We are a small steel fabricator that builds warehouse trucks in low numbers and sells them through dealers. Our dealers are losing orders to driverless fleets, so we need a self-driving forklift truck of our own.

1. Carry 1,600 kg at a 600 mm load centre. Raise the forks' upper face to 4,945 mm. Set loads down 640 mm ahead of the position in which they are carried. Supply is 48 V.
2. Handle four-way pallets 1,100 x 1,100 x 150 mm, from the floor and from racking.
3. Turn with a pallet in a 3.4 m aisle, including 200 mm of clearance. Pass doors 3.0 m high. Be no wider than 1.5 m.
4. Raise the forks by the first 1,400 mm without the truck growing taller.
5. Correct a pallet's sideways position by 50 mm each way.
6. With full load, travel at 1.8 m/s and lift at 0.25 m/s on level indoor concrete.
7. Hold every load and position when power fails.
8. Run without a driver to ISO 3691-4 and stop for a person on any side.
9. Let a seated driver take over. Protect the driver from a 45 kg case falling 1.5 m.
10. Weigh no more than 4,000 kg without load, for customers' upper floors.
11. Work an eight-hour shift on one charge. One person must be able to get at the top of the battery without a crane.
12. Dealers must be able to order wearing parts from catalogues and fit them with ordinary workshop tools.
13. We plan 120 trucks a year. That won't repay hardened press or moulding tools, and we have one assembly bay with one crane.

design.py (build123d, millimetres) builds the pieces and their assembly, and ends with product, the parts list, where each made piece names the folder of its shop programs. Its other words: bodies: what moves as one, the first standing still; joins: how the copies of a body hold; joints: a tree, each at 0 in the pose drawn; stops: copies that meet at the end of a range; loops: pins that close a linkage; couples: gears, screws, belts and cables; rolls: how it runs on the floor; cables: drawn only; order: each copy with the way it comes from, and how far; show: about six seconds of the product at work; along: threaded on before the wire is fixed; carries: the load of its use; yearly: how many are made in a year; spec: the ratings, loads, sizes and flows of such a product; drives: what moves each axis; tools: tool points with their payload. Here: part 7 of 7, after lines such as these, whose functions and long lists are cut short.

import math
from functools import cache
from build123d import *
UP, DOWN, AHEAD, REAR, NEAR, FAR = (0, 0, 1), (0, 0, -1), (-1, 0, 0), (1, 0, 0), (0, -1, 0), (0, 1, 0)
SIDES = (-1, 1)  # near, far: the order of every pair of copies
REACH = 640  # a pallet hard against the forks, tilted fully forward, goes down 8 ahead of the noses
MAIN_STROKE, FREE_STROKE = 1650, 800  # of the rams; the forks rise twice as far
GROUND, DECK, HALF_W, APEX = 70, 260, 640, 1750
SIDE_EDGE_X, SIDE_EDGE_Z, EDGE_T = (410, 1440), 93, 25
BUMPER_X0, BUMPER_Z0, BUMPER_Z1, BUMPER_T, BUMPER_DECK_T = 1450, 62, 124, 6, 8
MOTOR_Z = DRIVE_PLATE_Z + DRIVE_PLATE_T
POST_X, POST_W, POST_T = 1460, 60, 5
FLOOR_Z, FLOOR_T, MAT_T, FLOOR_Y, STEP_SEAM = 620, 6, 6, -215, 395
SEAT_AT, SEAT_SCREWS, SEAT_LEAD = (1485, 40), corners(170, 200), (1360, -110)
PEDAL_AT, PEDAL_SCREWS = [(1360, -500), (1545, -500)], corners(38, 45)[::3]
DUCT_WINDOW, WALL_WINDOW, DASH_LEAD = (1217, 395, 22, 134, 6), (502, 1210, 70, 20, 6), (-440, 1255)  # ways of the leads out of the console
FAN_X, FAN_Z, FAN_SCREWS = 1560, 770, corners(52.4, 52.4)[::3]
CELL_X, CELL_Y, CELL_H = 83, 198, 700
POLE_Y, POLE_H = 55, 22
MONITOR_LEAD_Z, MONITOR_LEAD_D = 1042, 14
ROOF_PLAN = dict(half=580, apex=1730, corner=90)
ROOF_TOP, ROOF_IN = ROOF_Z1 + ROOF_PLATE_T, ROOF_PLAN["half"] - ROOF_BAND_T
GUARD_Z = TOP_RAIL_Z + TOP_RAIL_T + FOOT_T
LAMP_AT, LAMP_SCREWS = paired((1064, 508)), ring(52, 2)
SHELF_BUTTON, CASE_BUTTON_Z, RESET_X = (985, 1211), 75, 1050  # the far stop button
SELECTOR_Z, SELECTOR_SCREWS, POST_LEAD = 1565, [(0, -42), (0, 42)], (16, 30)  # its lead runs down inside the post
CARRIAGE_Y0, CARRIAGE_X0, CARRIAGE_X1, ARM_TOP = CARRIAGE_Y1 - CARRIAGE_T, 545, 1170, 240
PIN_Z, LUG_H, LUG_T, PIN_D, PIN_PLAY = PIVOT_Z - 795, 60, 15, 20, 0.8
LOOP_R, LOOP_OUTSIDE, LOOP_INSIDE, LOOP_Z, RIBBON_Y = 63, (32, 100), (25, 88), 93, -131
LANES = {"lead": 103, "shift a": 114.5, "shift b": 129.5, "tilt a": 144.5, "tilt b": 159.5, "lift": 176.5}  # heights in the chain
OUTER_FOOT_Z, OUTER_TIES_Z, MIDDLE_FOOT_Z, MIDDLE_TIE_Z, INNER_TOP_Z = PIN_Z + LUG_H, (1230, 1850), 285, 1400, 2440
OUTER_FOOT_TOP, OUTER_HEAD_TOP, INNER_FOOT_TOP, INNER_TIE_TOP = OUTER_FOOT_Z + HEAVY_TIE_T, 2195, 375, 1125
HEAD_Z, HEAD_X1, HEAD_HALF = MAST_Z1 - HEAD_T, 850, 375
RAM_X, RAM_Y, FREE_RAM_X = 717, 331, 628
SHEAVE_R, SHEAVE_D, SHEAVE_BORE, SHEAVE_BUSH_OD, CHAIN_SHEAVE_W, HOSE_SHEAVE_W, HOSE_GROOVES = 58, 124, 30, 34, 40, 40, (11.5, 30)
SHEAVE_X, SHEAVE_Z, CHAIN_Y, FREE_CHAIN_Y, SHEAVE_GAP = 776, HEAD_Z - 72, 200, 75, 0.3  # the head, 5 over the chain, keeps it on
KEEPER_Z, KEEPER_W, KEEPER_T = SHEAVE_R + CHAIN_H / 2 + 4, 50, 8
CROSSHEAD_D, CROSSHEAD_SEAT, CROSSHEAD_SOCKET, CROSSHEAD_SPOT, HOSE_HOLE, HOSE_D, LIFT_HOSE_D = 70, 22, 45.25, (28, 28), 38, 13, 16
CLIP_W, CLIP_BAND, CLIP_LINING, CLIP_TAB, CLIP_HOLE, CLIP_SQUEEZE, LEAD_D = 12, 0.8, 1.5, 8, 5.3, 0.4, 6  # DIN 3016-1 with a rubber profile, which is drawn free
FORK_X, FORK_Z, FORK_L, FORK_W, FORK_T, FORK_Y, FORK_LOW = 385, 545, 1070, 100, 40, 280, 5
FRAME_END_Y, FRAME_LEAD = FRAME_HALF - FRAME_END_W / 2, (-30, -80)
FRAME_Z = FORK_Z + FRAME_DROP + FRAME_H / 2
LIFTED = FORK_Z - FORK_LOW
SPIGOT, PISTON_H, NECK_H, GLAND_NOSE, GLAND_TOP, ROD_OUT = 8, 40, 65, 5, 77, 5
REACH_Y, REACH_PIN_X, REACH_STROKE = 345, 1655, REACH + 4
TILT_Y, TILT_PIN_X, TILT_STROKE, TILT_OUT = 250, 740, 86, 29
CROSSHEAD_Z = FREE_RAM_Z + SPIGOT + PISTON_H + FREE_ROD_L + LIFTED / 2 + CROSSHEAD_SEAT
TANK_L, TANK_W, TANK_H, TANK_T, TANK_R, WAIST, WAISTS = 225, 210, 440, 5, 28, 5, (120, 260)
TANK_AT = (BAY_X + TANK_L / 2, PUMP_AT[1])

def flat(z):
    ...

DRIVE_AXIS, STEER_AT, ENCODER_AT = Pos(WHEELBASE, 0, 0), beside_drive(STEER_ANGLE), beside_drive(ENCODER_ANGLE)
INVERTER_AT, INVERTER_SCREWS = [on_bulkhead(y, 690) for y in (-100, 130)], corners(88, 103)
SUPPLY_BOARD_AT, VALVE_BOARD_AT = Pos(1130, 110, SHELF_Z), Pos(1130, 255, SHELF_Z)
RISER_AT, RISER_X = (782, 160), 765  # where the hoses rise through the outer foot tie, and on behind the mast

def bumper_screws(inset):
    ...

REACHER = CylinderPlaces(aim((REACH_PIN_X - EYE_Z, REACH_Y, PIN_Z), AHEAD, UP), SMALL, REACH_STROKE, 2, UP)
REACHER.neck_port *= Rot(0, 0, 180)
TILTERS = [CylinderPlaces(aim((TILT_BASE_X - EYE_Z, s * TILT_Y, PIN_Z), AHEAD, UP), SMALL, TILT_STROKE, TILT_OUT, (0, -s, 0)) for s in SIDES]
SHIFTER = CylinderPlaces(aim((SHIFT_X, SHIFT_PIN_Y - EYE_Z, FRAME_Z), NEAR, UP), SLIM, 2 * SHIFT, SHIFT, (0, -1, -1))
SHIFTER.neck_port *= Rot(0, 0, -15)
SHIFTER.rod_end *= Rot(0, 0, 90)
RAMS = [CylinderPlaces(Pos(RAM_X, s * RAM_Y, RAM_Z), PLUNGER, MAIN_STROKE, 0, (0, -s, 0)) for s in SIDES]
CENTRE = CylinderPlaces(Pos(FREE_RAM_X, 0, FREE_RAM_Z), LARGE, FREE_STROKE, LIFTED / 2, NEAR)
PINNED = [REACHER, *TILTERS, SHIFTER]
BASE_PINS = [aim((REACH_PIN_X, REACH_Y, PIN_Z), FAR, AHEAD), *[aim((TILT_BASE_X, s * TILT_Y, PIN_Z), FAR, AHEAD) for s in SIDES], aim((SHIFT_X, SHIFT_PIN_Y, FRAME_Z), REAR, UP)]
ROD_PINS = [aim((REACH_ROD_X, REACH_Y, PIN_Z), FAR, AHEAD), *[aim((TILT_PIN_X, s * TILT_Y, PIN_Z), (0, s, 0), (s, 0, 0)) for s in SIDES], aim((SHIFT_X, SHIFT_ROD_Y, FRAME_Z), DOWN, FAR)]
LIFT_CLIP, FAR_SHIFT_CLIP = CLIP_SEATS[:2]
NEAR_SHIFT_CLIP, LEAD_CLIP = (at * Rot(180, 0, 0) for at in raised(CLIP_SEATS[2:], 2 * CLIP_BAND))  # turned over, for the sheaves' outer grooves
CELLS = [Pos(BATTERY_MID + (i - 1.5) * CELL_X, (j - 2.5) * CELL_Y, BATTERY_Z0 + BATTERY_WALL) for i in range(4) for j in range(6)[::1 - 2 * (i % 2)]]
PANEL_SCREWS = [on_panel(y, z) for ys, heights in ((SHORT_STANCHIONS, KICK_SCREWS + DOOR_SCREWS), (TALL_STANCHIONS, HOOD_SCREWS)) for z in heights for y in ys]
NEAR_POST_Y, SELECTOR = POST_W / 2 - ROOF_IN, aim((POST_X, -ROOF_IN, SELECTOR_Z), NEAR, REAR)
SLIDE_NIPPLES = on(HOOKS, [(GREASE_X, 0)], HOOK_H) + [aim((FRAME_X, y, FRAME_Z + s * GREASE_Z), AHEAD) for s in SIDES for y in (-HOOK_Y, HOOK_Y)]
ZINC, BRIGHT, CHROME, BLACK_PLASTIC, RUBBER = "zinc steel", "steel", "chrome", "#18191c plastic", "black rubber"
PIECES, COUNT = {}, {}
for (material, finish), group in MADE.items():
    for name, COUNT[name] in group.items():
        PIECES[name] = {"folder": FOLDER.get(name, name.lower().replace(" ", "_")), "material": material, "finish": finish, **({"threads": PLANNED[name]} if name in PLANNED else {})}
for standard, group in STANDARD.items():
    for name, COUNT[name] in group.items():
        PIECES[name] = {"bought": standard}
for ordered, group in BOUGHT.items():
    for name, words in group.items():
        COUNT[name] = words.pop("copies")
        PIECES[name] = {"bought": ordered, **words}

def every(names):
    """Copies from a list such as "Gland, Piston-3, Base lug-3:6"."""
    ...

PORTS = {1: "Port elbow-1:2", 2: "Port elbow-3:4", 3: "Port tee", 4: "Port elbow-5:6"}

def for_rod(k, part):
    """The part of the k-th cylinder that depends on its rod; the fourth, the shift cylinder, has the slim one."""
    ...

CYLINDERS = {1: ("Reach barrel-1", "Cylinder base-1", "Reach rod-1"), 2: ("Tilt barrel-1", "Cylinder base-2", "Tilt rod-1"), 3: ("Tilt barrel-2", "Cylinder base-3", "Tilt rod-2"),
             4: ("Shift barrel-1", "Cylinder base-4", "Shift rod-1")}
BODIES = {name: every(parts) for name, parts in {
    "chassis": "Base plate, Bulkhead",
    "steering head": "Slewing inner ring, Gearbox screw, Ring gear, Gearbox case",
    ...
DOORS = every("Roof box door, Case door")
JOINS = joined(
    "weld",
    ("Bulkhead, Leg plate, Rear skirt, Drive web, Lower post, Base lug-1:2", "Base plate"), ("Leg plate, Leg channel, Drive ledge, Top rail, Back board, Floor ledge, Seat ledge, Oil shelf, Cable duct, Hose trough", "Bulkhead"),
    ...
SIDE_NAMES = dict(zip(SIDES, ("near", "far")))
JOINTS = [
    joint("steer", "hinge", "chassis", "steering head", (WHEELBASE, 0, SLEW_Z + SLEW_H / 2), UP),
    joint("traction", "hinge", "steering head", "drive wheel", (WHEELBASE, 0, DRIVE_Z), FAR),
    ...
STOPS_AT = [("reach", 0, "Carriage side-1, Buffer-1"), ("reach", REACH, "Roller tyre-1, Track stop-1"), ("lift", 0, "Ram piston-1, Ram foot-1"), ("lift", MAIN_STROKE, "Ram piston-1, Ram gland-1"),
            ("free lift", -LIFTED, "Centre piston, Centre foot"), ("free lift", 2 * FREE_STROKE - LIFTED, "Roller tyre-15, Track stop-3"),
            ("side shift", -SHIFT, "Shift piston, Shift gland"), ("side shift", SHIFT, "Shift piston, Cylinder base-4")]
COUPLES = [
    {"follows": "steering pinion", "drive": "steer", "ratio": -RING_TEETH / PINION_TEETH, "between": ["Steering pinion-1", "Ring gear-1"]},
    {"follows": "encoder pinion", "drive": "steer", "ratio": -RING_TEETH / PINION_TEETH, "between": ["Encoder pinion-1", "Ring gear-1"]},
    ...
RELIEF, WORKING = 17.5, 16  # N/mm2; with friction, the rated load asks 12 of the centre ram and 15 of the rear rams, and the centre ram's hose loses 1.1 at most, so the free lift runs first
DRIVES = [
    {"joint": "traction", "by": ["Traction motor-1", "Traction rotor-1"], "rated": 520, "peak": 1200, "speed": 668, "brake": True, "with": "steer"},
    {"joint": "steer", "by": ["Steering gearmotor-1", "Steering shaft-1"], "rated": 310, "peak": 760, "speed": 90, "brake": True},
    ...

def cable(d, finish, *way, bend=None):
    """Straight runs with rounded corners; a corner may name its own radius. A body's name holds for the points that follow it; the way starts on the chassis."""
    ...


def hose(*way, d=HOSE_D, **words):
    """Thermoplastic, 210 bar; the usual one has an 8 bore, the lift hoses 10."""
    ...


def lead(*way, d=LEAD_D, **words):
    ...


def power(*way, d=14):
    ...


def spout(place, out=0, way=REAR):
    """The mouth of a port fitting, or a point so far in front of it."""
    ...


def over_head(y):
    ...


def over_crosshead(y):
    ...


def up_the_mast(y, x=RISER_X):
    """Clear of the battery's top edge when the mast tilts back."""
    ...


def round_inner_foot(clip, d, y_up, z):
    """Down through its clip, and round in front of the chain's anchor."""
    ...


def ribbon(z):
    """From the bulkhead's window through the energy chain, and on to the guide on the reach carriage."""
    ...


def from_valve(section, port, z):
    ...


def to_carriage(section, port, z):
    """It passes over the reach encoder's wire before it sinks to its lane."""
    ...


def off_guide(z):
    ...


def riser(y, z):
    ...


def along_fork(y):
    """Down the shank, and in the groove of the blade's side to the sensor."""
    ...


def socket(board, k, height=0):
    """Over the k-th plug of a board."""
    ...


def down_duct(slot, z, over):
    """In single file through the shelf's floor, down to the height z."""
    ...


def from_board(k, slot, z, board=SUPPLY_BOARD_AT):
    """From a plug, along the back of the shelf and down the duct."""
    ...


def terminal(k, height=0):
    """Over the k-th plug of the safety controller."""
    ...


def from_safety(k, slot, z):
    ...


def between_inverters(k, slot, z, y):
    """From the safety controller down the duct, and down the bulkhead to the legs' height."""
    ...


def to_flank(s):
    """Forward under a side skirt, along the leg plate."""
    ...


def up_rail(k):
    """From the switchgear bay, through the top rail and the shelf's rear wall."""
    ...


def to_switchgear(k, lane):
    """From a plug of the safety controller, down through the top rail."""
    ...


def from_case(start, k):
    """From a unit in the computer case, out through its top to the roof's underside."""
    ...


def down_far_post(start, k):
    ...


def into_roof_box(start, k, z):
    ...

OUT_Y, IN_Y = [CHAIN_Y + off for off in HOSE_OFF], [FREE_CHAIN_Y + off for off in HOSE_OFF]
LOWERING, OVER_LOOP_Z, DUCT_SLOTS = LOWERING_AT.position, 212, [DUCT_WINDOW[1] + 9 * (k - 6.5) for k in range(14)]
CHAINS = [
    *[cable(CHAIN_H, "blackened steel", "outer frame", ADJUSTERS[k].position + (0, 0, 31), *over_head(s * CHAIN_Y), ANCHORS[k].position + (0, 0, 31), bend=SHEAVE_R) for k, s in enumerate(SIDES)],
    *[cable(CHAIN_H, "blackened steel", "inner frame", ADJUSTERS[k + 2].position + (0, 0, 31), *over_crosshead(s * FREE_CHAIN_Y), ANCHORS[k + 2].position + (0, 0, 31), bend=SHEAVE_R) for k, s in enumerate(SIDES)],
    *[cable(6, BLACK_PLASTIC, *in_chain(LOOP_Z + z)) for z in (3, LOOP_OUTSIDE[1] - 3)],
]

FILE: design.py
HOSES = [
    hose((TANK_AT[0] + 45, 385, 285), (1471, 385, 285), d=28),  # suction
    hose((1511, 332, 285), (1420, 332, 285), (1340, 280, 255), (1222, 280, 255), (1222, -190, 255), *from_valve(4, 0, 275)[::-1], d=17),  # pressure
    hose(*from_valve(4, 1, 350), (1215, -150, 350), (1215, 60, 350), (1215, 60, 562), (1215, 165, 562), (1332, 215, 562), (1332, 215, 794), (1332, 285, 794), d=19),  # return
    hose(*from_valve(3, 0, 290), (1247, REACH_Y, 290), (1247, REACH_Y, 197), spout(REACHER.neck_port)),
    hose(*from_valve(3, 1, 305), (1240, -260, 305), (1240, 170, 305), (1277, 260, 305), (1277, REACH_Y, 192.5), spout(REACHER.base_port)),
    hose(*to_carriage(1, 0, LANES["tilt a"]), (off_guide(0)[0], 125, LANES["tilt a"]), (off_guide(0)[0], TILT_Y, 192.5), "far tilt barrel", spout(TILTERS[1].base_port, 0, FAR)),
    hose(*to_carriage(1, 1, LANES["tilt b"]), off_guide(LANES["tilt b"]), (945, off_guide(0)[1], LANES["tilt b"]), (945, TILT_Y, 197), "far tilt barrel", spout(TILTERS[1].neck_port, 0, FAR)),
    *[hose("far tilt barrel", spout(far), spout(far, 25), "carriage", (spout(far).X, 140, OVER_LOOP_Z), (spout(far).X, -140, OVER_LOOP_Z), "near tilt barrel", spout(near, 25), spout(near))
      for near, far in ((TILTERS[0].base_port, TILTERS[1].base_port), (TILTERS[0].neck_port, TILTERS[1].neck_port))],
    hose(*to_carriage(2, 0, LANES["lift"]), off_guide(LANES["lift"]), (1020, off_guide(0)[1], LANES["lift"]), (940, LOWERING.Y, LANES["lift"]),
         "outer frame", (860, LOWERING.Y, 120), (LOWERING.X, LOWERING.Y, 120), LOWERING - (0, 0, 10), d=LIFT_HOSE_D),
    *[hose("outer frame", *[LOWERING + (-5.5, s * y, 40) for y in (52, 120)], spout(ram.base_port, 30), spout(ram.base_port)) for s, ram in zip(SIDES, RAMS)],
    hose("outer frame", LOWERING + (0, 0, 72), (RISER_X, LOWERING.Y, 400), (RISER_X, -OUT_Y[0], 620), *up_the_mast(-OUT_Y[0]), *over_head(-OUT_Y[0]),
         *round_inner_foot(LIFT_CLIP, LIFT_HOSE_D, 0, 415)[:4], spout(CENTRE.base_port, 60), spout(CENTRE.base_port), d=LIFT_HOSE_D, bend=SHEAVE_R),
    hose(*to_carriage(0, 0, LANES["shift a"]), *riser(RISER_AT[1] + 20, LANES["shift a"]), (RISER_X, OUT_Y[0], 650), *up_the_mast(OUT_Y[0]), *over_head(OUT_Y[0]), *round_inner_foot(FAR_SHIFT_CLIP, HOSE_D, IN_Y[1], 405),
         *over_crosshead(IN_Y[1]), (570, IN_Y[1], spout(SHIFTER.base_port).Z), spout(SHIFTER.base_port), bend=SHEAVE_R),
    hose(*to_carriage(0, 1, LANES["shift b"]), *riser(RISER_AT[1], LANES["shift b"]), (RISER_X, RISER_AT[1], 480), (RISER_X, -150, 800), (782, -OUT_Y[1], 900), *up_the_mast(-OUT_Y[1], 782),
         *over_head(-OUT_Y[1]), *round_inner_foot(NEAR_SHIFT_CLIP, HOSE_D, -IN_Y[0], 388), *over_crosshead(-IN_Y[0]), (570, -IN_Y[0], spout(SHIFTER.neck_port).Z), spout(SHIFTER.neck_port), bend=SHEAVE_R),
]
DRAW_WIRES = [
    cable(1, BRIGHT, (1311, -415, 125), "carriage", (CARRIAGE_X1, -415, 125)),
    cable(1, BRIGHT, "outer frame", (820, 0, OUTER_HEAD_TOP + 78), "middle frame", (820, 0, HEAD_Z)),
    cable(1, BRIGHT, "inner frame", (635, 40, INNER_TOP_Z - 39), "crosshead", (635, 40, CROSSHEAD_Z + KEEPER_Z + KEEPER_T)),
]


def pole(k, end):
    """A cell's pole: end -1 is where the string enters it, 1 where it leaves."""
    return CELLS[k].position + (0, end * (1 - 2 * (k // 6 % 2)) * POLE_Y, CELL_H + POLE_H / 2)


def cell_link(a, b):
    reach = (b - a).normalized() * 17
    return cable(14, RUBBER, a + reach, b - reach)


def inverter_stud(k, n, z=755):
    """B+, B-, U, V, W on the traction (0) and the pump inverter (1)."""
    return (1272, INVERTER_AT[k].position.Y - 70 + 35 * n, z)


# Rails.  48 V, 620 Ah, not earthed: cells, plug (400 A), 400 A fuse, contactor, then 70 mm2 to both inverters (450 A a phase; they share 400 A of battery current), and a 50 A fuse and 10 mm2
#         to the steering controller. Fuses and contactor stand behind the bulkhead. The key switch feeds the inverters' key inputs, which charge their capacitors before the contactor closes.
#         Charging: block (200 A, 50 mm2), 250 A fuse, battery side of the contactor. The safety controller closes the block's own contactor at the station, with the drives off.
#         24 V, 16 A: ahead of the contactor a 15 A fuse, the key switch and the converter, then the supply board's seven fused plugs, which also carry the CAN bus.
#         These are Mini-Fit Jr.; the converter's lead ends in a Mega-Fit plug, which fits only the board's inlet.
# Traction inverter: traction motor (50 mm2), its sensor bearing, the fan, pedals and seat switch.  Pump inverter: pump motor (50 mm2) and its sensor.
# Steering controller: steering motor, its brake and its encoder.  Valve board: eight proportional coils, 0 to 0.9 A each, so that lowering creeps and ramps like every other move.
# CAN: computer, safety controller, inverters, steering controller, steering encoder, valve board, inertial unit, joystick, hand wheel, three draw-wire encoders, lift pressure, tilt sensor, pallet camera.
# Pallet camera's inputs: fork sensors, shift sensor.  Computer: display, router, navigation laser, sounder, tower, zone and status lamps.
# Safety controller, two channels, a plug for each lead. In: three stop buttons, reset, selector, bumper and side edges, an output pair of its own from each of the five scanners, the battery switch, the contactor's
#         mirror contact, speed and direction from the motor's safety encoder; steering angle, reach and lift height by CANopen Safety. Out: four field-select lines to each scanner, safe torque off A and B
#         to both inverters, the brake coil (1.7 A, both poles), the valve board's 24 V (two contacts in series), the contactor coil, the charging block's coil.
#         Fields follow speed, steering and reach; the leg scanners shrink theirs for a pallet only under 0.3 m/s, which is also the limit with the mast raised or reached out.
#         A scanner or edge brakes the truck and removes torque; a stop button opens the contactor as well. Either shuts the valves, and a welded contactor bars the reset.
#         With the battery off its switch, travel and lift are barred, and the reach creeps and stops at 320, short of the tray's stops.
POWER = [
    *[cell_link(pole(k, 1), pole(k + 1, -1)) for k in range(len(CELLS) - 1)],
    *[power((top := pole(k, end) + (0, 0, POLE_H / 2)), (top.X, top.Y, 1100), (top.X, -220, 1100), (back, -220, 1100), (back, y, z), (x, y, 1147), (x, -482, 1147))
      for k, end, back, x, y, z in ((0, -1, 975, 1055, -570, 1130), (23, 1, 1010, 1095, -540, 1100))],  # each with a loop, for drawing the battery out
    power((1095, -380, 1147), (1095, 552, 1147), (1260, 552, 1147), (1260, 554, 1020), (1305, 554, 1020)),  # plus to the main fuse
    power((1377, 554, 1012), (1377, 554, 960), (1387, 590, 900), (1387, 590, 858)),  # on to the contactor
    power((1335, 590, 850), (1272, 590, 860), inverter_stud(1, 0, 862), inverter_stud(1, 0)),
    power((1055, -380, 1147), (1055, 532, 1147), (1237, 532, 1147), (1237, 540, 1060), (1240, 553, 1010), (1240, 553, 968)),  # minus to its post
    power((1240, 553, 952), (1242, 553, 846), (1242, 300, 846), (1272, 230, 846), inverter_stud(1, 1, 846), inverter_stud(1, 1)),
    *[power(inverter_stud(1, n, 735), inverter_stud(1, n, 668 + 18 * n), inverter_stud(0, n, 668 + 18 * n), inverter_stud(0, n, 735)) for n in (0, 1)],

    *[power(inverter_stud(0, n), inverter_stud(0, n, 805), (x, y, 805), d=12) for n, x, y in ((2, 1350, -34), (3, 1345, -4), (4, 1351, 25))],
    *[power(inverter_stud(1, n), inverter_stud(1, n, 826), (x, 160 + 20 * n, 826), (x, y - 60, 815), (1460, y, 815), (1460, y, 764), d=12) for n, x, y in ((2, 1418, 355), (3, 1404, 385), (4, 1390, 415))],
    power((1331, HALF_W, 185), (1331, 554, 185), (1331, 554, 500), (1313, 554, 620), (1313, 554, 692), d=12),  # charging block, plus
    power((1377, 554, 708), (1377, 554, 745), (1387, 590, 800), (1387, 590, 842), d=12),  # its fuse to the battery side
    power((1349, HALF_W, 185), (1349, 570, 185), (1349, 570, 420), (1224, 575, 700), (1224, 575, 900), (1236, 562, 954), d=12),  # charging block, minus
    lead((1371, 558, 1015), (1345, 560, 985), (1325, 554, 961)),  # main fuse to the 15 A fuse
    lead((1294, 555, 958), (1278, 553, 975), (1262, 536, 1000), *up_rail(0), (1045, 400, 1186), (1060, 340, 1200), (1060, -110, 1200), (1012, -150, 1222), (1020, -390, 1222), (1075, -420, 1222), (1075, -450, 1222), (1075, -450, 1253), d=4),  # on to the key switch
    lead((1085, -450, 1253), (1085, -450, 1228), (1026, -380, 1228), (1020, -240, 1222), (1020, -125, 1200), (1020, -70, 1200), d=4),  # converter, plus
    lead((1090, -450, 1256), (1217, -430, 1256), (1217, -400, 1240), *down_duct(8, 806, 1240), (1292, 250, 806), (1297, 152, 720), (1297, 152, 640), (1282, 152, 640), d=4),  # inverters' key inputs
    lead((1248, 553, 964), (1262, 533, 1000), *up_rail(1), (1050, 405, 1194), (1068, 340, 1200), (1068, 125, 1200), (1020, 125, 1200), (1020, 170, 1200)),  # steering controller, minus
    lead((1012, 170, 1190), (1012, 120, 1190), (1025, 100, 1190), (1025, 70, 1190), d=4),  # on to the converter
    lead((1341, 590, 858), (1335, 585, 895), (1324, 556, 919)),  # contactor to the 50 A fuse
    lead((1294, 554, 922), (1272, 545, 940), (1272, 535, 1000), *up_rail(2), (1056, 410, 1202), (1076, 340, 1208), (1076, 115, 1208), (1005, 115, 1208), (1005, 170, 1208)),  # steering controller, plus
    lead((1005, 338, 1200), (1005, 387, 1200), (1150, 387, 1200), *down_duct(1, 868, 1200), (1400, 275, 868), (1470, 228, 843), (1516, 197, 843), d=9),  # steering motor and its brake
    lead((1000, 78, 1200), (1000, 105, 1200), (1040, 100, 1228), socket(SUPPLY_BOARD_AT, 0, 40), socket(SUPPLY_BOARD_AT, 0)),  # 24 V
    lead((1021, -607, 953), (1021, -611, 965), (1021, -611, 978), d=2),  # level lamp
    *[lead((1021 + s, -609, 1022), (1021 + s, -615, 1032), (1021 + s, -615, MONITOR_LEAD_Z), (1021 + s, -578, MONITOR_LEAD_Z), (1011 + 110 * s, -575, MONITOR_LEAD_Z), (1011 + 115 * s, -564, MONITOR_LEAD_Z), d=2)
      for s in SIDES],  # lamp and monitor to the end poles
]
PLUG_X, LEAD_Y, LEAD_Z = 1282, FRAME_LEAD[0] - FRAME_END_Y, FRAME_Z + FRAME_LEAD[1]
SIGNALS = [
    lead(*down_far_post((1090, -400, 1531), 0), socket(SUPPLY_BOARD_AT, 1, 92), socket(SUPPLY_BOARD_AT, 1), d=10),  # computer
    lead(socket(SUPPLY_BOARD_AT, 3), socket(SUPPLY_BOARD_AT, 3, 40), socket(VALVE_BOARD_AT, 0, 40), socket(VALVE_BOARD_AT, 0)),
    lead(socket(VALVE_BOARD_AT, 0), socket(VALVE_BOARD_AT, 0, 58), (1180, 150, 1250), (1180, -120, 1262), terminal(17, 30), terminal(17), d=4),  # its 24 V core loops through the safety controller's contacts
    lead(*from_board(7, 2, 835, VALVE_BOARD_AT), (1212, 300, 835), (1212, -206, 835), (1212, -206, 570), (1400, -330, 570), (1400, -350, 512), (1359, -350, 512), d=8),  # valve coils
    lead(socket(SUPPLY_BOARD_AT, 4), socket(SUPPLY_BOARD_AT, 4, 80), (985, 0, 1268), (985, -230, 1268), (985, -230, 1191), (985, -263, 1191)),  # inertial unit
    lead((1007, -300, 1195), (1022, -300, 1195), (1022, -260, 1268), (1075, -120, 1268), (1085, -76, 1268)),  # joystick
    lead(socket(SUPPLY_BOARD_AT, 4), socket(SUPPLY_BOARD_AT, 4, 80), (1186, -20, 1268), (1186, DASH_LEAD[0] + 3, DASH_LEAD[1]), (1265, DASH_LEAD[0] + 3, DASH_LEAD[1]), (1288, -456, 1258)),  # hand wheel
    lead(socket(SUPPLY_BOARD_AT, 5), socket(SUPPLY_BOARD_AT, 5, 70), (985, 375, 1258), (985, 375, 1200), (985, 338, 1200)),  # steering controller
    lead((975, 338, 1200), (975, 399, 1200), (1150, 399, 1200), *down_duct(6, 812, 1200), (1300, 250, 812), (1305, 160, 720), (1305, 160, 630), (PLUG_X, 160, 630)),  # pump inverter
    lead((PLUG_X, 105, 630), (1305, 105, 630), (1305, -68, 630), (PLUG_X, -68, 630)),  # traction inverter
    lead((PLUG_X, 135, 622), (1320, 135, 622), (1436, 215, 640), (1436, 345, 640), (1451, 360, 640)),  # pump motor's sensor
    lead((PLUG_X, -98, 640), (1322, -98, 640), (1322, -98, 725), (1365, -63, 725)),  # sensor bearing
    lead((PLUG_X, -111, 640), (1310, -111, 640), (1310, -111, 700), (*SEAT_LEAD, 800), (*SEAT_LEAD, 931)),  # seat switch
    lead((PLUG_X, -125, 630), (1316, -125, 630), (1330, -238, FAN_Z), (FAN_X - 59.5, -238, FAN_Z), d=4),  # fan
    lead((PLUG_X, -118, 622), (1320, -118, 622), (1545, -178, 622), (1545, -178, MOTOR_Z + 60)),  # steering encoder
    *[lead((PLUG_X, -133, 622 + 16 * k), (1310, -133, 622 + 16 * k), (1330 + 30 * k, -200, 595), (x, y, 595), (x, y, FLOOR_Z + FLOOR_T)) for k, (x, y) in enumerate(PEDAL_AT)],
    lead(*from_board(6, 4, 822), (1212, 300, 822), (1212, 27, 822), (1212, 27, 325), (1212, -270, 325), (1350, -400, 260), (1350, -400, 157)),  # reach encoder
    lead((1350, -430, 157), (1350, -430, 236), (1300, -340, 236), (1228, -300, 236), (1228, -220, LANES["lead"]), (1228, RIBBON_Y, LANES["lead"]), *ribbon(LANES["lead"]), off_guide(LANES["lead"]),
         (900, off_guide(0)[1], LANES["lead"]), "outer frame", (RISER_AT[0], RISER_AT[1] - 22, LANES["lead"]), (RISER_AT[0], RISER_AT[1] - 22, 262), (712, RISER_AT[1] - 22, 262), (712, LOWERING.Y + 11, 264)),  # lift pressure
    lead("outer frame", (722, LOWERING.Y + 11, 266), (722, 120, 304), (752, RISER_AT[1] - 22, 304), (752, RISER_AT[1] - 22, 400), (752, OUT_Y[1], 760), *up_the_mast(OUT_Y[1] + 3.5),
         (SHEAVE_X + SHEAVE_R, OUT_Y[1] + 3.5, 2235), (860, 215, 2245), (860, 150, 2250), (835, 112, 2250), (835, 112, 2221)),  # tilt sensor
    lead("outer frame", (815, 105, 2221), (815, 105, 2250), (815, 37, 2250)),  # lift encoder
    lead("outer frame", (835, 37, 2235), (835, 70, 2262), (805, 200, 2262), (SHEAVE_X + SHEAVE_R, OUT_Y[1] - 3.5, 2280), *over_head(OUT_Y[1] - 3.5), *round_inner_foot(LEAD_CLIP, LEAD_D, IN_Y[0] - 3.5, 385)[:6],
         (729, 60, 900), (729, 60, 1200), (700, 160, 1500), (690, 160, 2300), (650, 60, 2340), (650, 60, 2407), bend=SHEAVE_R),  # free-lift encoder
    lead("inner frame", (660, 68, 2407), (660, 68, 2360), (705, 168, 2320), (712, 168, 1175), (FREE_RAM_X + SHEAVE_R, IN_Y[0], 1175), (FREE_RAM_X + SHEAVE_R, IN_Y[0], 1290), *over_crosshead(IN_Y[0]), (570, IN_Y[0], 990), (548, 20, 930),
         (530, 20, 872), "fork frame", (440, 20, 872), (410, 20, 760), (410, 20, 691.5), bend=SHEAVE_R),  # pallet camera
    lead("fork frame", (411, 5, 691.5), (411, 5, 745), (440, 60, 745), (440, 225, 745), (455, 250, 745), (455, FRAME_END_Y, 745), (455, FRAME_END_Y, FRAME_Z - 24), d=4),  # shift sensor
    lead("fork frame", (411, 40, 657.5), (411, 40, 612), (411, FORK_Y - FORK_W / 2 - 3, 612), *along_fork(FORK_Y - FORK_W / 2), d=4),  # far fork sensor
    lead("fork frame", (411, -40, 691.5), (411, -40, LEAD_Z), (440, -180, LEAD_Z), (440, -225, LEAD_Z), (456, -250, LEAD_Z), (456, LEAD_Y, LEAD_Z), (411, LEAD_Y, LEAD_Z),
         *along_fork(-FORK_Y - FORK_W / 2), d=4),  # near fork sensor
]
SAFETY_LOOP = [
    *[lead(socket(SUPPLY_BOARD_AT, n), socket(SUPPLY_BOARD_AT, n, 88), (x, 30, 1276), (x, -100, 1276), terminal(k, 44), terminal(k)) for n, k, x in ((2, 16, 1050), (7, 15, 1172))],  # its logic, and its outputs
    *[lead(*between_inverters(k, slot, z, y), (1215, s * 400, 275), (1235, s * 462, 240), (1150, s * 462, 240), (1100, s * 470, 224), (-144, s * 470, 224))
      for k, s, slot, z, y in ((3, -1, 5, 814, 3), (4, 1, 7, 807, 19))],  # leg scanners
    lead(*from_safety(9, 9, 800), (1220, 300, 800), (1220, 2, 800), (1220, 2, 278), (1223, -545, 278), *to_flank(-1)),  # near flank scanner
    lead(*from_safety(10, 13, 800), (1218, 502, 780), (1218, 502, 605), (1215, 545, 540), *to_flank(1)),  # far flank scanner
    lead(*from_safety(11, 12, 778), (1240, 253, 778), (1240, 253, 675), d=4),  # battery switch
    lead(*from_safety(5, 3, 829), (1220, 300, 829), (1220, 11, 829), (1220, 11, 315), (1220, -275, 315), (1330, -275, 100), (1690, -275, 100), (1700, 0, 115), (1757, 0, 115)),  # rear scanner, and two cores on to the bumper
    lead(*from_safety(6, 10, 796), (1296, 258, 796), (1313, 166, 720), (1313, 166, 638), (PLUG_X, 166, 638)),  # safe torque off, pump
    lead((PLUG_X, 96, 638), (1313, 96, 638), (1313, -76, 620), (PLUG_X, -76, 620)),  # safe torque off and key input, traction
    lead(*from_safety(7, 0, 876), (1300, 200, 876), (1345, 70, 835), (1381, 44, 835)),  # brake
    lead(*from_safety(8, 11, 786), (1290, 240, 786), (1330, 110, 725), (1365, 63, 725)),  # safety encoder
    lead(*to_switchgear(12, 3), (1274, 570, 1040), (1350, 570, 985), (1358, 550, 910), (1358, 550, 881), d=5),  # contactor's coil and mirror contact
    lead(*to_switchgear(13, 4), (1281, 580, 1040), (1292, 606, 900), (1292, 606, 640), (1340, 575, 300), (1340, 560, 170), (1340, HALF_W, 170), d=5),  # charging block's coil
    lead((1803, 52, 100), (1803, 80, 100), (1858, 83.7, 100)),  # bumper
    *[lead((SIDE_EDGE_X[1], s * 656, SIDE_EDGE_Z), (BUMPER_X0, s * 656, SIDE_EDGE_Z)) for s in SIDES],  # side edges, in series with the bumper
    lead(*down_far_post((1105, -165, 1528), 1)[:-1], (1120, 480, 1240), (1000, 480, 1215), (990, 511, 1215)),  # stop button on the case, in series with the far one
    lead((980, 511, 1208), (980, 480, 1208), (985, 420, 1250), (945, 380, 1250), (945, -380, 1250), (985, -420, 1250), (980, -480, 1211), (980, -511, 1211)),  # and with the near one
    lead((990, -511, 1211), (990, -470, 1211), (1035, -400, 1262), terminal(0, 30), terminal(0)),  # to the safety controller
    lead((RESET_X, -511, 1211), (RESET_X, -480, 1211), (1110, -400, 1215), (1125, -380, 1262), terminal(1, 30), terminal(1), d=4),  # reset button
    lead((POST_X, -ROOF_IN, SELECTOR_Z), (POST_X, NEAR_POST_Y, SELECTOR_Z), (POST_X, NEAR_POST_Y, GUARD_Z + 30), (1405, NEAR_POST_Y, GUARD_Z + 30), (1405, -490, GUARD_Z + 30), (1300, -490, GUARD_Z + 30),
         (1268, DASH_LEAD[0] - 3.5, 1200), (1268, DASH_LEAD[0] - 3.5, DASH_LEAD[1]), (1205, DASH_LEAD[0] - 3.5, DASH_LEAD[1]), (1175, -400, 1280), terminal(2, 48), terminal(2), d=4),  # selector
]
ROOF_LEADS = [
    lead((1150, -400, 1531), (1150, -400, 1683), (1105, -180, 1683), (1105, -120, 1683)),  # display
    lead(*into_roof_box((1070, -400, 1531), 4, 2215), (1420, 100, 2215), (1420, 100, 2176)),  # router
    lead(*into_roof_box((1050, -400, 1531), 5, 2380), (1371, 0, 2440), (1371, 0, 2610)),  # navigation laser
    lead(*into_roof_box((1110, -400, 1531), 6, 2300), (1461, -270, 2300), (1461, -337, 2300)),  # sounder
    lead(*into_roof_box((1140, -380, 1531), 7, 2427), (1461, -300, 2427), (1461, -358, 2427)),  # status lamp
    lead(*from_case((1130, -400, 1531), 2), (1030, -300, 2050), (LAMP_AT[0][0] - 4, LAMP_AT[0][1], 2050), (LAMP_AT[0][0] - 4, LAMP_AT[0][1], ROOF_TOP)),  # near lamp
    lead(*[(LAMP_AT[0][0] + 4, y, z) for y, z in ((LAMP_AT[0][1], ROOF_TOP), (LAMP_AT[0][1], 2110))], (1040, -440, 2110), (1040, 440, 2110), (*LAMP_AT[1], 2110), (*LAMP_AT[1], ROOF_TOP)),  # far lamp
    lead(*from_case((1030, -400, 1531), 3), (1172, -290, 2044), (1172, -ROOF_PLAN["half"], 2044), d=4),  # zone lamps
    lead(*[(x, y, 2044) for x, y in ((1180, -ROOF_PLAN["half"]), (1180, -555), (1270, -555), (1270, -ROOF_PLAN["half"]))], d=4),
    *[lead((1500, 130 + 40 * s, 2160), (1531, 130 + 40 * s, 2160), (1531, s * 300, 2380), (1531, s * 300, 2458), d=5) for s in SIDES],  # antennas
]
CABLES = CHAINS + HOSES + DRAW_WIRES + POWER + SIGNALS + SAFETY_LOOP + ROOF_LEADS


# ---------------------------------------------------------------- order of assembly


def put(names, way=UP, travel=150):
    """Copies that don't touch each other, or a group, all from one side."""
    return [{"put": [names] if names[0] == "@" else every(names), "from": list(way), "travel": travel}]


def put_each(names, way=UP, travel=150):
    return [step for copy in every(names) for step in put(copy, way, travel)]


def put_pairs(names, travel=150, side=1):
    """Near and far copies, each from its own side; or, with side -1, from the middle."""
    copies = every(names)
    return [{"put": copies[k::2], "from": [0, s * side, 0], "travel": travel} for k, s in enumerate(SIDES)]


def put_along(names, places, travel=60):
    """Each copy down the axis of its place."""
    return [{"put": [copy], "from": [round(v, 5) for v in Plane(at).z_dir], "travel": travel} for copy, at in zip(every(names), places)]


def put_by(names, *path):
    return [{"put": [names] if names[0] == "@" else every(names), "path": [list(move) for move in path]}]


def group(name, first, *steps):
    return [{"group": name, "steps": [{"put": [first] if first[0] == "@" else every(first)}, *sum(steps, [])]}]


def back(way):
    return tuple(-v for v in way)


def cylinder_steps(name, places, barrel_copy, base, rod_copy, neck, gland, piston, cup, scraper, piston_ring, piston_fixing, ring):
    way = tuple(round(v) for v in Plane(places.base).z_dir)
    length = (places.neck.position - places.base.position).length + 300
    return (group(f"{name} rod", rod_copy, put(piston, back(way)), put_each(piston_fixing, back(way)), put(piston_ring, back(way)))
            + group(f"{name} gland", gland, put(ring, back(way)), put(cup, way), put(scraper, way))
            + group(name, barrel_copy, put(base, back(way)), put(neck, way), put(f"@{name} rod", way, length), put(f"@{name} gland", way, length)))


def small_cylinder(name, k):
    steps = cylinder_steps(name, PINNED[k - 1], *CYLINDERS[k], f"Cylinder neck-{k}", *(for_rod(k, part) for part in ("Gland", "Piston", "Rod seal", "Wiper")),
                           f"Piston seal-{k}", f"Bonded seal-{k}, Piston screw-{k}", f"Gland O-ring-{k}")
    steps[-1]["steps"] += put_along(f"Rod end-{k}", [PINNED[k - 1].base]) + put(PORTS[k]) * (k < 4)
    return steps


def rear_ram(name, k):
    parts = (f"Ram {part}-{k}" for part in ("barrel", "foot", "rod", "neck", "gland", "piston", "rod seal", "wiper"))
    return cylinder_steps(name, RAMS[k - 1], *parts, f"Guide ring-{k}", f"Piston screw-{len(PINNED) + k}", f"Ram O-ring-{k}")


def rollers(first):
    """Each tyre is off while its stud is welded."""
    span = f"-{first}:{first + 3}"
    return put_pairs("Roller hub" + span, 80) + put_pairs("Roller tyre" + span, 80)


def anchors(first, room=70):
    span = f"-{first}:{first + 1}"
    return put("Chain anchor" + span, UP, 110) + put("Anchor nut" + span, DOWN, room) + put("Anchor lock nut" + span, DOWN, room - 10)


def adjusters(first):
    steps = [step for k in (first, first + 1) for step in group(f"adjuster {k}", f"Chain adjuster-{k}", put(f"Anchor lock nut-{k + 4}", DOWN)) + put(f"@adjuster {k}", UP, 110)]
    return steps + put(f"Anchor nut-{first + 4}:{first + 5}", DOWN, 70)


def pin(kind, k):
    at = (BASE_PINS if kind == "Base" else ROD_PINS)[k - 1]
    return put_along(f"{kind} pin-{k}", [at * Rot(180, 0, 0)], 95 if kind == "Base" else 60) + put_along(f"{kind} pin clip-{k}", [at], 12)


def tilt_pin(k, inward):
    """It comes in under the lift bracket, between the rails."""
    return put_by(f"Rod pin-{k}", (0, 140 * inward, 0), (-900, 0, 0)) + pin("Rod", k)[1:]


def track_stops(k):
    return put_pairs(f"Track stop-{k}:{k + 1}", 100, -1) + put(f"Stop screw-{2 * k - 1}:{2 * k}", FAR, 100) + put(f"Stop screw-{2 * k + 1}:{2 * k + 2}", NEAR, 100)


def load_wheel(k, way):
    name = f"load wheel {k}"
    return (group(name, f"Load wheel hub-{k}", put(f"Load tyre-{k}", way), put(f"Bearing inner ring-{k}, Bearing outer ring-{k}", back(way)), put(f"Axle spacer-{k}", way),
                  put(f"Bearing inner ring-{k + 2}, Bearing outer ring-{k + 2}", way)) + put("@" + name, way, 200) + put_each(f"Axle washer-{k}, Axle bolt-{k}", way))


def sheave_groups():
    return [step for k in range(1, 5) for step in group(f"sheave {k}", f"Chain sheave-{k}", put(f"Sheave bush-{k}", FAR))]


def nose(k, wall):
    """The leg's two scanners, and the cover over them."""
    screws = f"-{2 * k - 1}:{2 * k}"
    return (group(f"scanner {k}", f"Scanner bracket-{k}", put(f"Leg scanner-{k}", DOWN), put("Leg scanner screw" + screws)) + put(f"@scanner {k}")
            + put(f"Scanner bracket screw-{k}, Scanner bracket screw-{k + 2}", UP, 40) + put(f"Flank scanner-{k}", (0, SIDES[k - 1], 0)) + put("Flank scanner screw" + screws, UP, 40)
            + group(f"nose {k}", f"Nose top-{k}", put(wall, DOWN), put(f"Wheel arch-{k}")) + put(f"@nose {k}", UP, 350))


CHASSIS = [
    *[{"put": ["Base plate-1"]}], *put("Bulkhead"), *put_pairs("Leg plate", 200), *put("Leg channel", UP, 200), *put_pairs("Stub axle"), *put("Leg toe", AHEAD), *put_pairs("Flank guard"),
    *put("Drive web, Base lug-1:2", UP, 1200),
    *put("Oil shelf, Lower post", UP, 1200), *put("Drive ledge", UP, 800), *put("Deck rim", REAR, 700), *put("Rear skirt", REAR, 700), *put_pairs("Side skirt"),
    *put("Toe board, Back board, Floor ledge, Seat ledge, Cable duct, Short stanchion, Tall stanchion", UP, 1000), *put("Top rail, Tray stop"), *put("Hose trough", AHEAD),
    *put_pairs("Stabiliser pad"), *put("Pad bolt"), *load_wheel(1, NEAR), *load_wheel(2, FAR), *put("Buffer, Bulkhead grommet, Power grommet", AHEAD, 60), *put("Hose grommet", REAR, 40),
    *put("Skirt grommet", REAR, 40), *put("Rail grommet"), *put("Main fuse, Charge fuse, Branch fuses, Contactor, Minus post, Board grommet", FAR), *put("Switchgear screw, Fuse holder screw", FAR),
    *group("bumper", "Bumper deck", put("Bumper carrier"), put("Bumper edge", REAR, 500), put_along("Bumper edge screw", bumper_screws(0)), put("Rear scanner"), put("Rear scanner screw")),
    *put("@bumper", REAR, 500), *put("Bumper bolt", DOWN, 30), *put_pairs("Side edge", 60), *put_pairs("Side edge screw", 60), *put("Charging block", FAR), *put("Charger screw", FAR),
    *put("Draw-wire encoder-1", UP, 1150), *put("Draw-wire screw-1:2", UP, 1150), *small_cylinder("reach cylinder", 1), *put("@reach cylinder", AHEAD, 900),
    *put_by("Base pin-1", (0, -190, 0), (0, 0, 1000)), *put_by("Base pin clip-1", (0, 12, 0), (0, 0, 1000)),
]
DRIVE_UNIT = [
    *group("drive wheel", "Drive wheel centre", put("Drive tyre", NEAR)),
    *group("gearmotor", "Steering gearmotor, Steering shaft", put_along("Key", [STEER_AT * Rot(0, 90, 0)]), put_each("Steering pinion, Pinion washer, Pinion screw", DOWN)),
    *group("encoder", "Steering encoder, Encoder shaft", put_along("Encoder key", [ENCODER_AT * Rot(0, 90, 0)]), put_each("Encoder pinion, Encoder washer, Encoder pinion screw", DOWN)),
    *group("drive unit", "Gearbox case, Gearbox input, Gearbox countershaft, Gearbox output", put("@drive wheel", NEAR, 250), put("Wheel bolt", NEAR), put("Ring gear"),
           put("Slewing outer ring, Slewing inner ring"), put("Gearbox screw"), put("Drive plate"), put("Slewing bolt"), put("Traction motor, Traction rotor"), put("Motor screw", UP, 320),
           put("Brake magnet, Brake disc"), put("Brake screw"), put("@gearmotor", UP, 450), put("Gearmotor screw", UP, 350), put("@encoder", UP, 450), put("Encoder screw")),
    *put("@drive unit", UP, 1250), *put("Drive plate bolt"), *put_each("Battery switch, Switch nut", REAR, 70),
    *put_by("Inverter", (5, 0, 0), (25, 0, 0), (0, 0, 650)), *put_by("Inverter screw", (80, 0, 0), (0, 0, 700)),
    *group("tank", "Oil tank", put("Outlet seal", DOWN), put("Filter seal"), put("Suction strainer", DOWN), put("Return filter, Filler cap", UP, 450)), *put_by("@tank", (0, 0, 100), (60, 0, 0), (0, 0, 900)), *put_by("Tank strap", (TANK_L + 2, 0, 0), (0, -30, 0), (0, 0, 700)), *put("Strap screw", REAR, 60),
    *put("Rubber mount"), *group("pump set", "Pump motor", put("Gear pump", DOWN), put("Pump screw", DOWN)), *put("@pump set", UP, 950), *put("Pump motor screw", UP, 450),
    *put_by("Valve block", (30, 0, 0), (0, 0, 100), (0, 20, 0), (0, 0, 700)), *put("Valve screw", REAR, 200),
]
CARRIAGE = [
    *small_cylinder("near tilt cylinder", 2), *small_cylinder("far tilt cylinder", 3),
    *group("carriage", "Carriage floor", put("Carriage wall"), put_pairs("Carriage side"), put_pairs("Latch plate"), put("Hose guide, Chain glide, Base lug-3:6, Rod lug-1:2"), rollers(1)),
    *put("@carriage", AHEAD, 1400), *pin("Rod", 1), *put_by("@near tilt cylinder", (0, 0, 90), (-800, 0, 0)), *put_by("Base pin-2", (0, -95, 0), (0, 0, 1100)), *pin("Base", 2)[1:],
    *put_by("@far tilt cylinder", (0, 0, 90), (-800, 0, 0)), *pin("Base", 3), *put("Chain bracket"), *put("Chain bracket screw"), *put("Support plate"), *put("Support screw"), *track_stops(1),
    *group("tray", "Battery tray", put("Battery bearer"), put("Latch boss"), put("Tray guide", DOWN), put("Tray latch")), *put_by("@tray", (-14, 0, 0), (0, 0, 750), (0, -1400, 0)), *put("Tray bolt"),
]
MAST = [
    *rear_ram("near ram", 1), *rear_ram("far ram", 2), *small_cylinder("shift cylinder", 4), *sheave_groups(),
    *cylinder_steps("centre ram", CENTRE, "Centre barrel", "Centre foot", "Centre rod", "Centre neck", "Centre gland", "Centre piston", "Centre rod seal", "Centre wiper",
                    "Centre piston seal", "Bonded seal-5, Piston screw-7", "Centre O-ring"),
    *group("middle frame", "Moving rail-1:2", put("Middle foot tie, Middle tie, Mast head", REAR), put("Head gusset", REAR), put_pairs("Head cheek"), put("Sheave bracket", DOWN), rollers(5)),
    *group("inner frame", "Moving rail-3:4", put("Inner foot tie, Inner tie, Inner top tie", REAR, 250), put("Hose lug", REAR), rollers(9), put("@centre ram", UP, 2200), put("Centre foot bolt", DOWN),
           put("Burst valve-3, Breather", REAR), put("Hose bush"), adjusters(3)),
    *group("lift bracket", "Anchor plate", put_pairs("Near bracket side, Far bracket side"), put("Bracket bar", AHEAD), put("Base lug-7:8", NEAR), rollers(13), put("Slide strip-1", DOWN, 60),
           put("Slide screw-1:3", DOWN, 60), put("Slide strip-2", UP, 60), put("Slide screw-4:6", UP, 60), anchors(3)),
    *[step for k, way in ((1, FAR), (2, NEAR)) for step in group(f"pivot {k}", f"Pivot block-{k}", put(f"Pivot inner ring-{k}, Pivot outer ring-{k}", way), put(f"Grease nipple-{k}"))],
    *group("mast", "Outer rail", put("Outer foot tie, Outer tie, Outer head tie", REAR, 300), put_pairs("Pivot plate"), put_pairs("Trunnion"), put("Rod lug-3:6", DOWN),
           put("@near ram", UP, 2300), put("@far ram", UP, 2300), put("Ram foot bolt", DOWN), put("Burst valve-1:2, Bleed valve", REAR), put("Head hose bush, Lowering valve, Lift encoder, Tilt sensor"),
           put("Lowering valve screw, Draw-wire screw-3:4, Tilt sensor screw"), adjusters(1), put("@middle frame", UP, 2450), put("Ram head bolt"), put("@inner frame", UP, 2450), anchors(1, 55),
           put_pairs("Lift hose clip, Shift hose clip-2", 60, -1), put_pairs("Shift hose clip-1, Lead clip", 60, -1), put_pairs("Clip screw", 60, -1),
           put("@lift bracket", UP, 1950), track_stops(3), put_each("Crosshead, Keeper spacer, Chain keeper, Crosshead screw"), put("@sheave 3", NEAR, 90), put("@sheave 4", FAR, 90), put_pairs("Hose sheave-3:4", 46), put_pairs("Sheave clip-3:4", 20),
           put("@sheave 1", REAR), put("@sheave 2", REAR), put("Hose sheave-1:2", REAR), put_pairs("Sheave pin", 130, -1), put_pairs("Sheave clip-1:2", 20),
           put("Draw-wire encoder-2", AHEAD), put("Draw-wire screw-5:6", AHEAD), put("@pivot 1", NEAR), put("@pivot 2", FAR),
           put("Mast screen", REAR), put("Screen washer", REAR), put("Screen screw", REAR)),
    *put_by("@mast", (0, 0, 20), (-900, 0, 0)), *put("Pivot bolt", UP, 200), *tilt_pin(2, 1), *tilt_pin(3, -1), *put("@shift cylinder", NEAR, 500), *pin("Base", 4),
    *put_by(PORTS[4], (0, 0, 12), (25, 0, 0), (0, 0, 500)),
    *group("fork frame", "Frame bar-1", put("Frame end"), put("Frame bar-2"), put("Rod lug-7:8, Shift sensor", REAR), put("Shift sensor screw", REAR), put("Pallet camera", AHEAD), put("Camera screw", AHEAD)),
    *put("@fork frame", AHEAD, 200), *put("Shift hook-3:4", UP, 60), *put("Shift hook-1:2", DOWN, 60), *put("Hook bolt", AHEAD), *put_along("Grease nipple-3:10", SLIDE_NIPPLES, 30), *pin("Rod", 4),
    *put_pairs("Fork", 250), *put("Fork latch"), *put("Fork sensor", NEAR, 60), *put("Fork sensor screw", NEAR, 60),
    *group("backrest", "Backrest hoop", put("Backrest bar", AHEAD), put("Backrest slat", AHEAD)), *put("@backrest", AHEAD, 1200), *put_pairs("Backrest bolt"),
]
BODY = [
    *group("cheek 1", "Near cheek", put("Cheek lug-1", FAR), put("Cheek nut-1:3", REAR, 20)), *put("@cheek 1", NEAR, 200),
    *group("cheek 2", "Far cheek", put("Cheek lug-2, Fuse door nut", NEAR), put("Cheek nut-4:6", REAR, 20)), *put("@cheek 2", FAR, 200),
    *put("Cheek screw", AHEAD, 60), *put("Cheek bolt", UP, 60), *put("Fuse door", FAR), *put("Fuse door screw", FAR),
    *group("floor", "Floor plate", put("Floor mat, Pedal"), put("Pedal screw")), *put_by("@floor", (0, 0, 190), (0, 70, 0), (700, 0, 0)), *put("Floor screw", UP, 60), *put("Kick panel, Step door", REAR, 600),
    *group("hood", "Motor hood", put("Fan", FAR, 60), put("Fan screw", NEAR)), *put("@hood", REAR, 600),
    *put_along("Panel screw", PANEL_SCREWS), *put("Wing screw", REAR, 60),
    *group("seat", "Seat plate", put("Seat grommet, Hatch plug"), put("Seat"), put("Seat bolt", DOWN)), *put_by("@seat", (0, 0, 20), (650, 0, 0)), *put("Seat plate screw", UP, 60),
    *group("battery", "Battery floor", put("Battery wall"), put_pairs("Battery end"), put_each("Cell", UP, 800), put("Battery monitor, Level lamp, Battery grommet", NEAR), put("Monitor screw", NEAR)),
    *put_by("@battery", (0, 0, 70), (0, -1400, 0)), *put_pairs("Battery screw"), *put("Battery shim", UP, 60),
    *group("console", "Console shelf", put("Shelf hanger, Shelf nut-1:6, Unit nut-1:8", DOWN), put("Shelf nut-7:8, Duct grommet"), put("Wall grommet, Dash grommet", REAR, 40),
           put("Battery socket, Battery plug", DOWN), put("Socket screw", DOWN),
           put("Safety controller, Converter, Steering controller, Inertial unit, Board spacer, Lid spacer"),
           put("Unit screw, Supply board, Valve board"), put("Board screw"), put_pairs("Stop button-1:2"), put_pairs("Panel nut-1:2", 45, -1), put("Reset button", NEAR), put("Panel nut-8", FAR, 45)),
    *put("@console"), *put("Shelf screw", REAR, 700),
    *group("hanger", "Hanger flange-1", put("Hanger tube"), put("Hanger socket", UP, 200), put("Hanger flange-2")),
    *group("guard", "Roof plate", put("Roof hoop", DOWN), put("Roof front", DOWN), put("Roof bar, Near post, Far post", DOWN), put("Guard foot, Grab handle", DOWN), put("Column bracket"), put("Post grommet", AHEAD, 40),
           put("Selector, Zone lamp", NEAR), put("Selector screw, Zone lamp screw", NEAR),
           put("@hanger", DOWN), put_by("Hanger screw", (0, 0, -200), (0, -400, 0)), put("Mirror", DOWN), put("Mirror screw", DOWN, 30)),
    *put("@guard", UP, 500), *put_by(", ".join(every("Guard bolt")[::2]), (0, 0, 260), (0, -200, 0)),
    *put_by(", ".join(every("Guard bolt")[1::2]), (0, 0, 260), (-250, 0, 0), (0, 200, 0)), *put("Dash spacer"),
    *put("Steering sensor, Steering spindle", DOWN), *put("Column screw"),
    *group("lid", "Console lid", put("Joystick", DOWN), put("Dash screw, Key switch"), put("Panel nut-7", DOWN)),
    *put_by("@lid", (0, 0, 200), (-25, 0, 0), (0, -1250, 0)), *put("Lid washer"), *put("Lid screw"), *put_each("Steering wheel, Hub screw"),
    *[step for k, door in enumerate(DOORS) for step in group(f"door {k + 1}", door, put_pairs(f"Door nut-{4 * k + 1}:{4 * k + 4}", 60, -1))],
    *group("case", "Computer case", put("Box nut-5:8", DOWN, 400), put("Case floor", DOWN), put("Unit nut-9:10", DOWN), put("Case grommet"), put("Display, Stop button-3", FAR), put("Display screw, Panel nut-3", NEAR), put("Computer", REAR, 260),
           put("Computer screw"), put("@door 3", AHEAD), put("@door 4", REAR), put_pairs("Case door screw")),
    *put("@case", NEAR, 600), *put("Case screw"),
    *put("Lamp base, Lamp lens"), *put("Lamp screw", UP, 30), *put("Router, Roof grommet"), *put("Router screw"),
    *group("laser", "Laser pedestal", put("Navigation laser, Laser head"), put("Laser screw", DOWN)),
    *group("roof box", "Roof box", put("Box nut-1:4", DOWN, 400), put("Laser grommet"), put("@laser"), put("Pedestal screw, Antenna"), put("Panel nut-5:6", DOWN), put("Sounder", FAR), put("Sounder screw, Status lamp", NEAR), put("Panel nut-4", FAR),
           put("@door 1", AHEAD), put("@door 2", REAR), put_pairs("Box door screw")),
    *put("@roof box"), *put("Roof box screw"), *nose(1, "Near nose wall"), *nose(2, "Far nose wall"), *put("Nose screw", UP, 40), *put("Pallet", AHEAD, 1150), *put("Cartons"),
]

LOAD_CENTRE = [FORK_X - 600, 0, FORK_Z + FORK_T]

product = {
    "name": "Driverless reach truck",
    "yearly": 120,
    "pieces": PIECES,
    "bodies": BODIES,
    "joins": JOINS,
    "joints": JOINTS,
    "stops": [{"joint": name, "at": at, "between": every(pair)} for name, at, pair in STOPS_AT],
    "loops": [{"between": [f"{side} tilt rod", "outer frame"], "at": [TILT_PIN_X, s * TILT_Y, PIN_Z], "axis": list(FAR)} for s, side in SIDE_NAMES.items()],
    "couples": COUPLES,
    "rolls": {"along": list(AHEAD), "wheels": [["traction", "Drive tyre-1"], ["near load wheel", "Load tyre-1"], ["far load wheel", "Load tyre-2"]]},
    "drives": DRIVES,
    "tools": [{"on": "Fork-1", "at": LOAD_CENTRE, "payload_kg": 1600}],
    "carries": [{"on": every("Fork"), "newtons": 15700}, {"on": ["Seat-1"], "newtons": 1000}],
    "cables": CABLES,
    "order": CHASSIS + DRIVE_UNIT + CARRIAGE + MAST + BODY,
    "show": [
        {"move": {"roll": 900}, "seconds": 1.2},
        {"move": {"free lift": 2 * FREE_STROKE - LIFTED, "tilt": 3}, "seconds": 1},
        {"move": {"lift": 1200}, "seconds": 1},
        {"move": {"reach": REACH, "side shift": 50, "tilt": -1}, "seconds": 1},
        {"move": {"reach": 0, "side shift": 0, "tilt": 0, "lift": 0}, "seconds": 1.2},
        {"move": {"free lift": 0, "steer": 90, "hand wheel": 360}, "seconds": 1},
    ],
    "spec": {
        "grams": 3500000,
        "volts": 48,
        "loads": [{"in": copy, "bar": 10 * RELIEF} for copy in ("Centre barrel-1", "Ram barrel-1")],
        "flows": [{"of": "oil", "bar": 10 * RELIEF, "in": list(spout(c.base_port, -2)), "out": list((c.base * flat(SPIGOT + 10)).position), "bore": 6} for c in (CENTRE, SHIFTER, TILTERS[0])],
    },
}
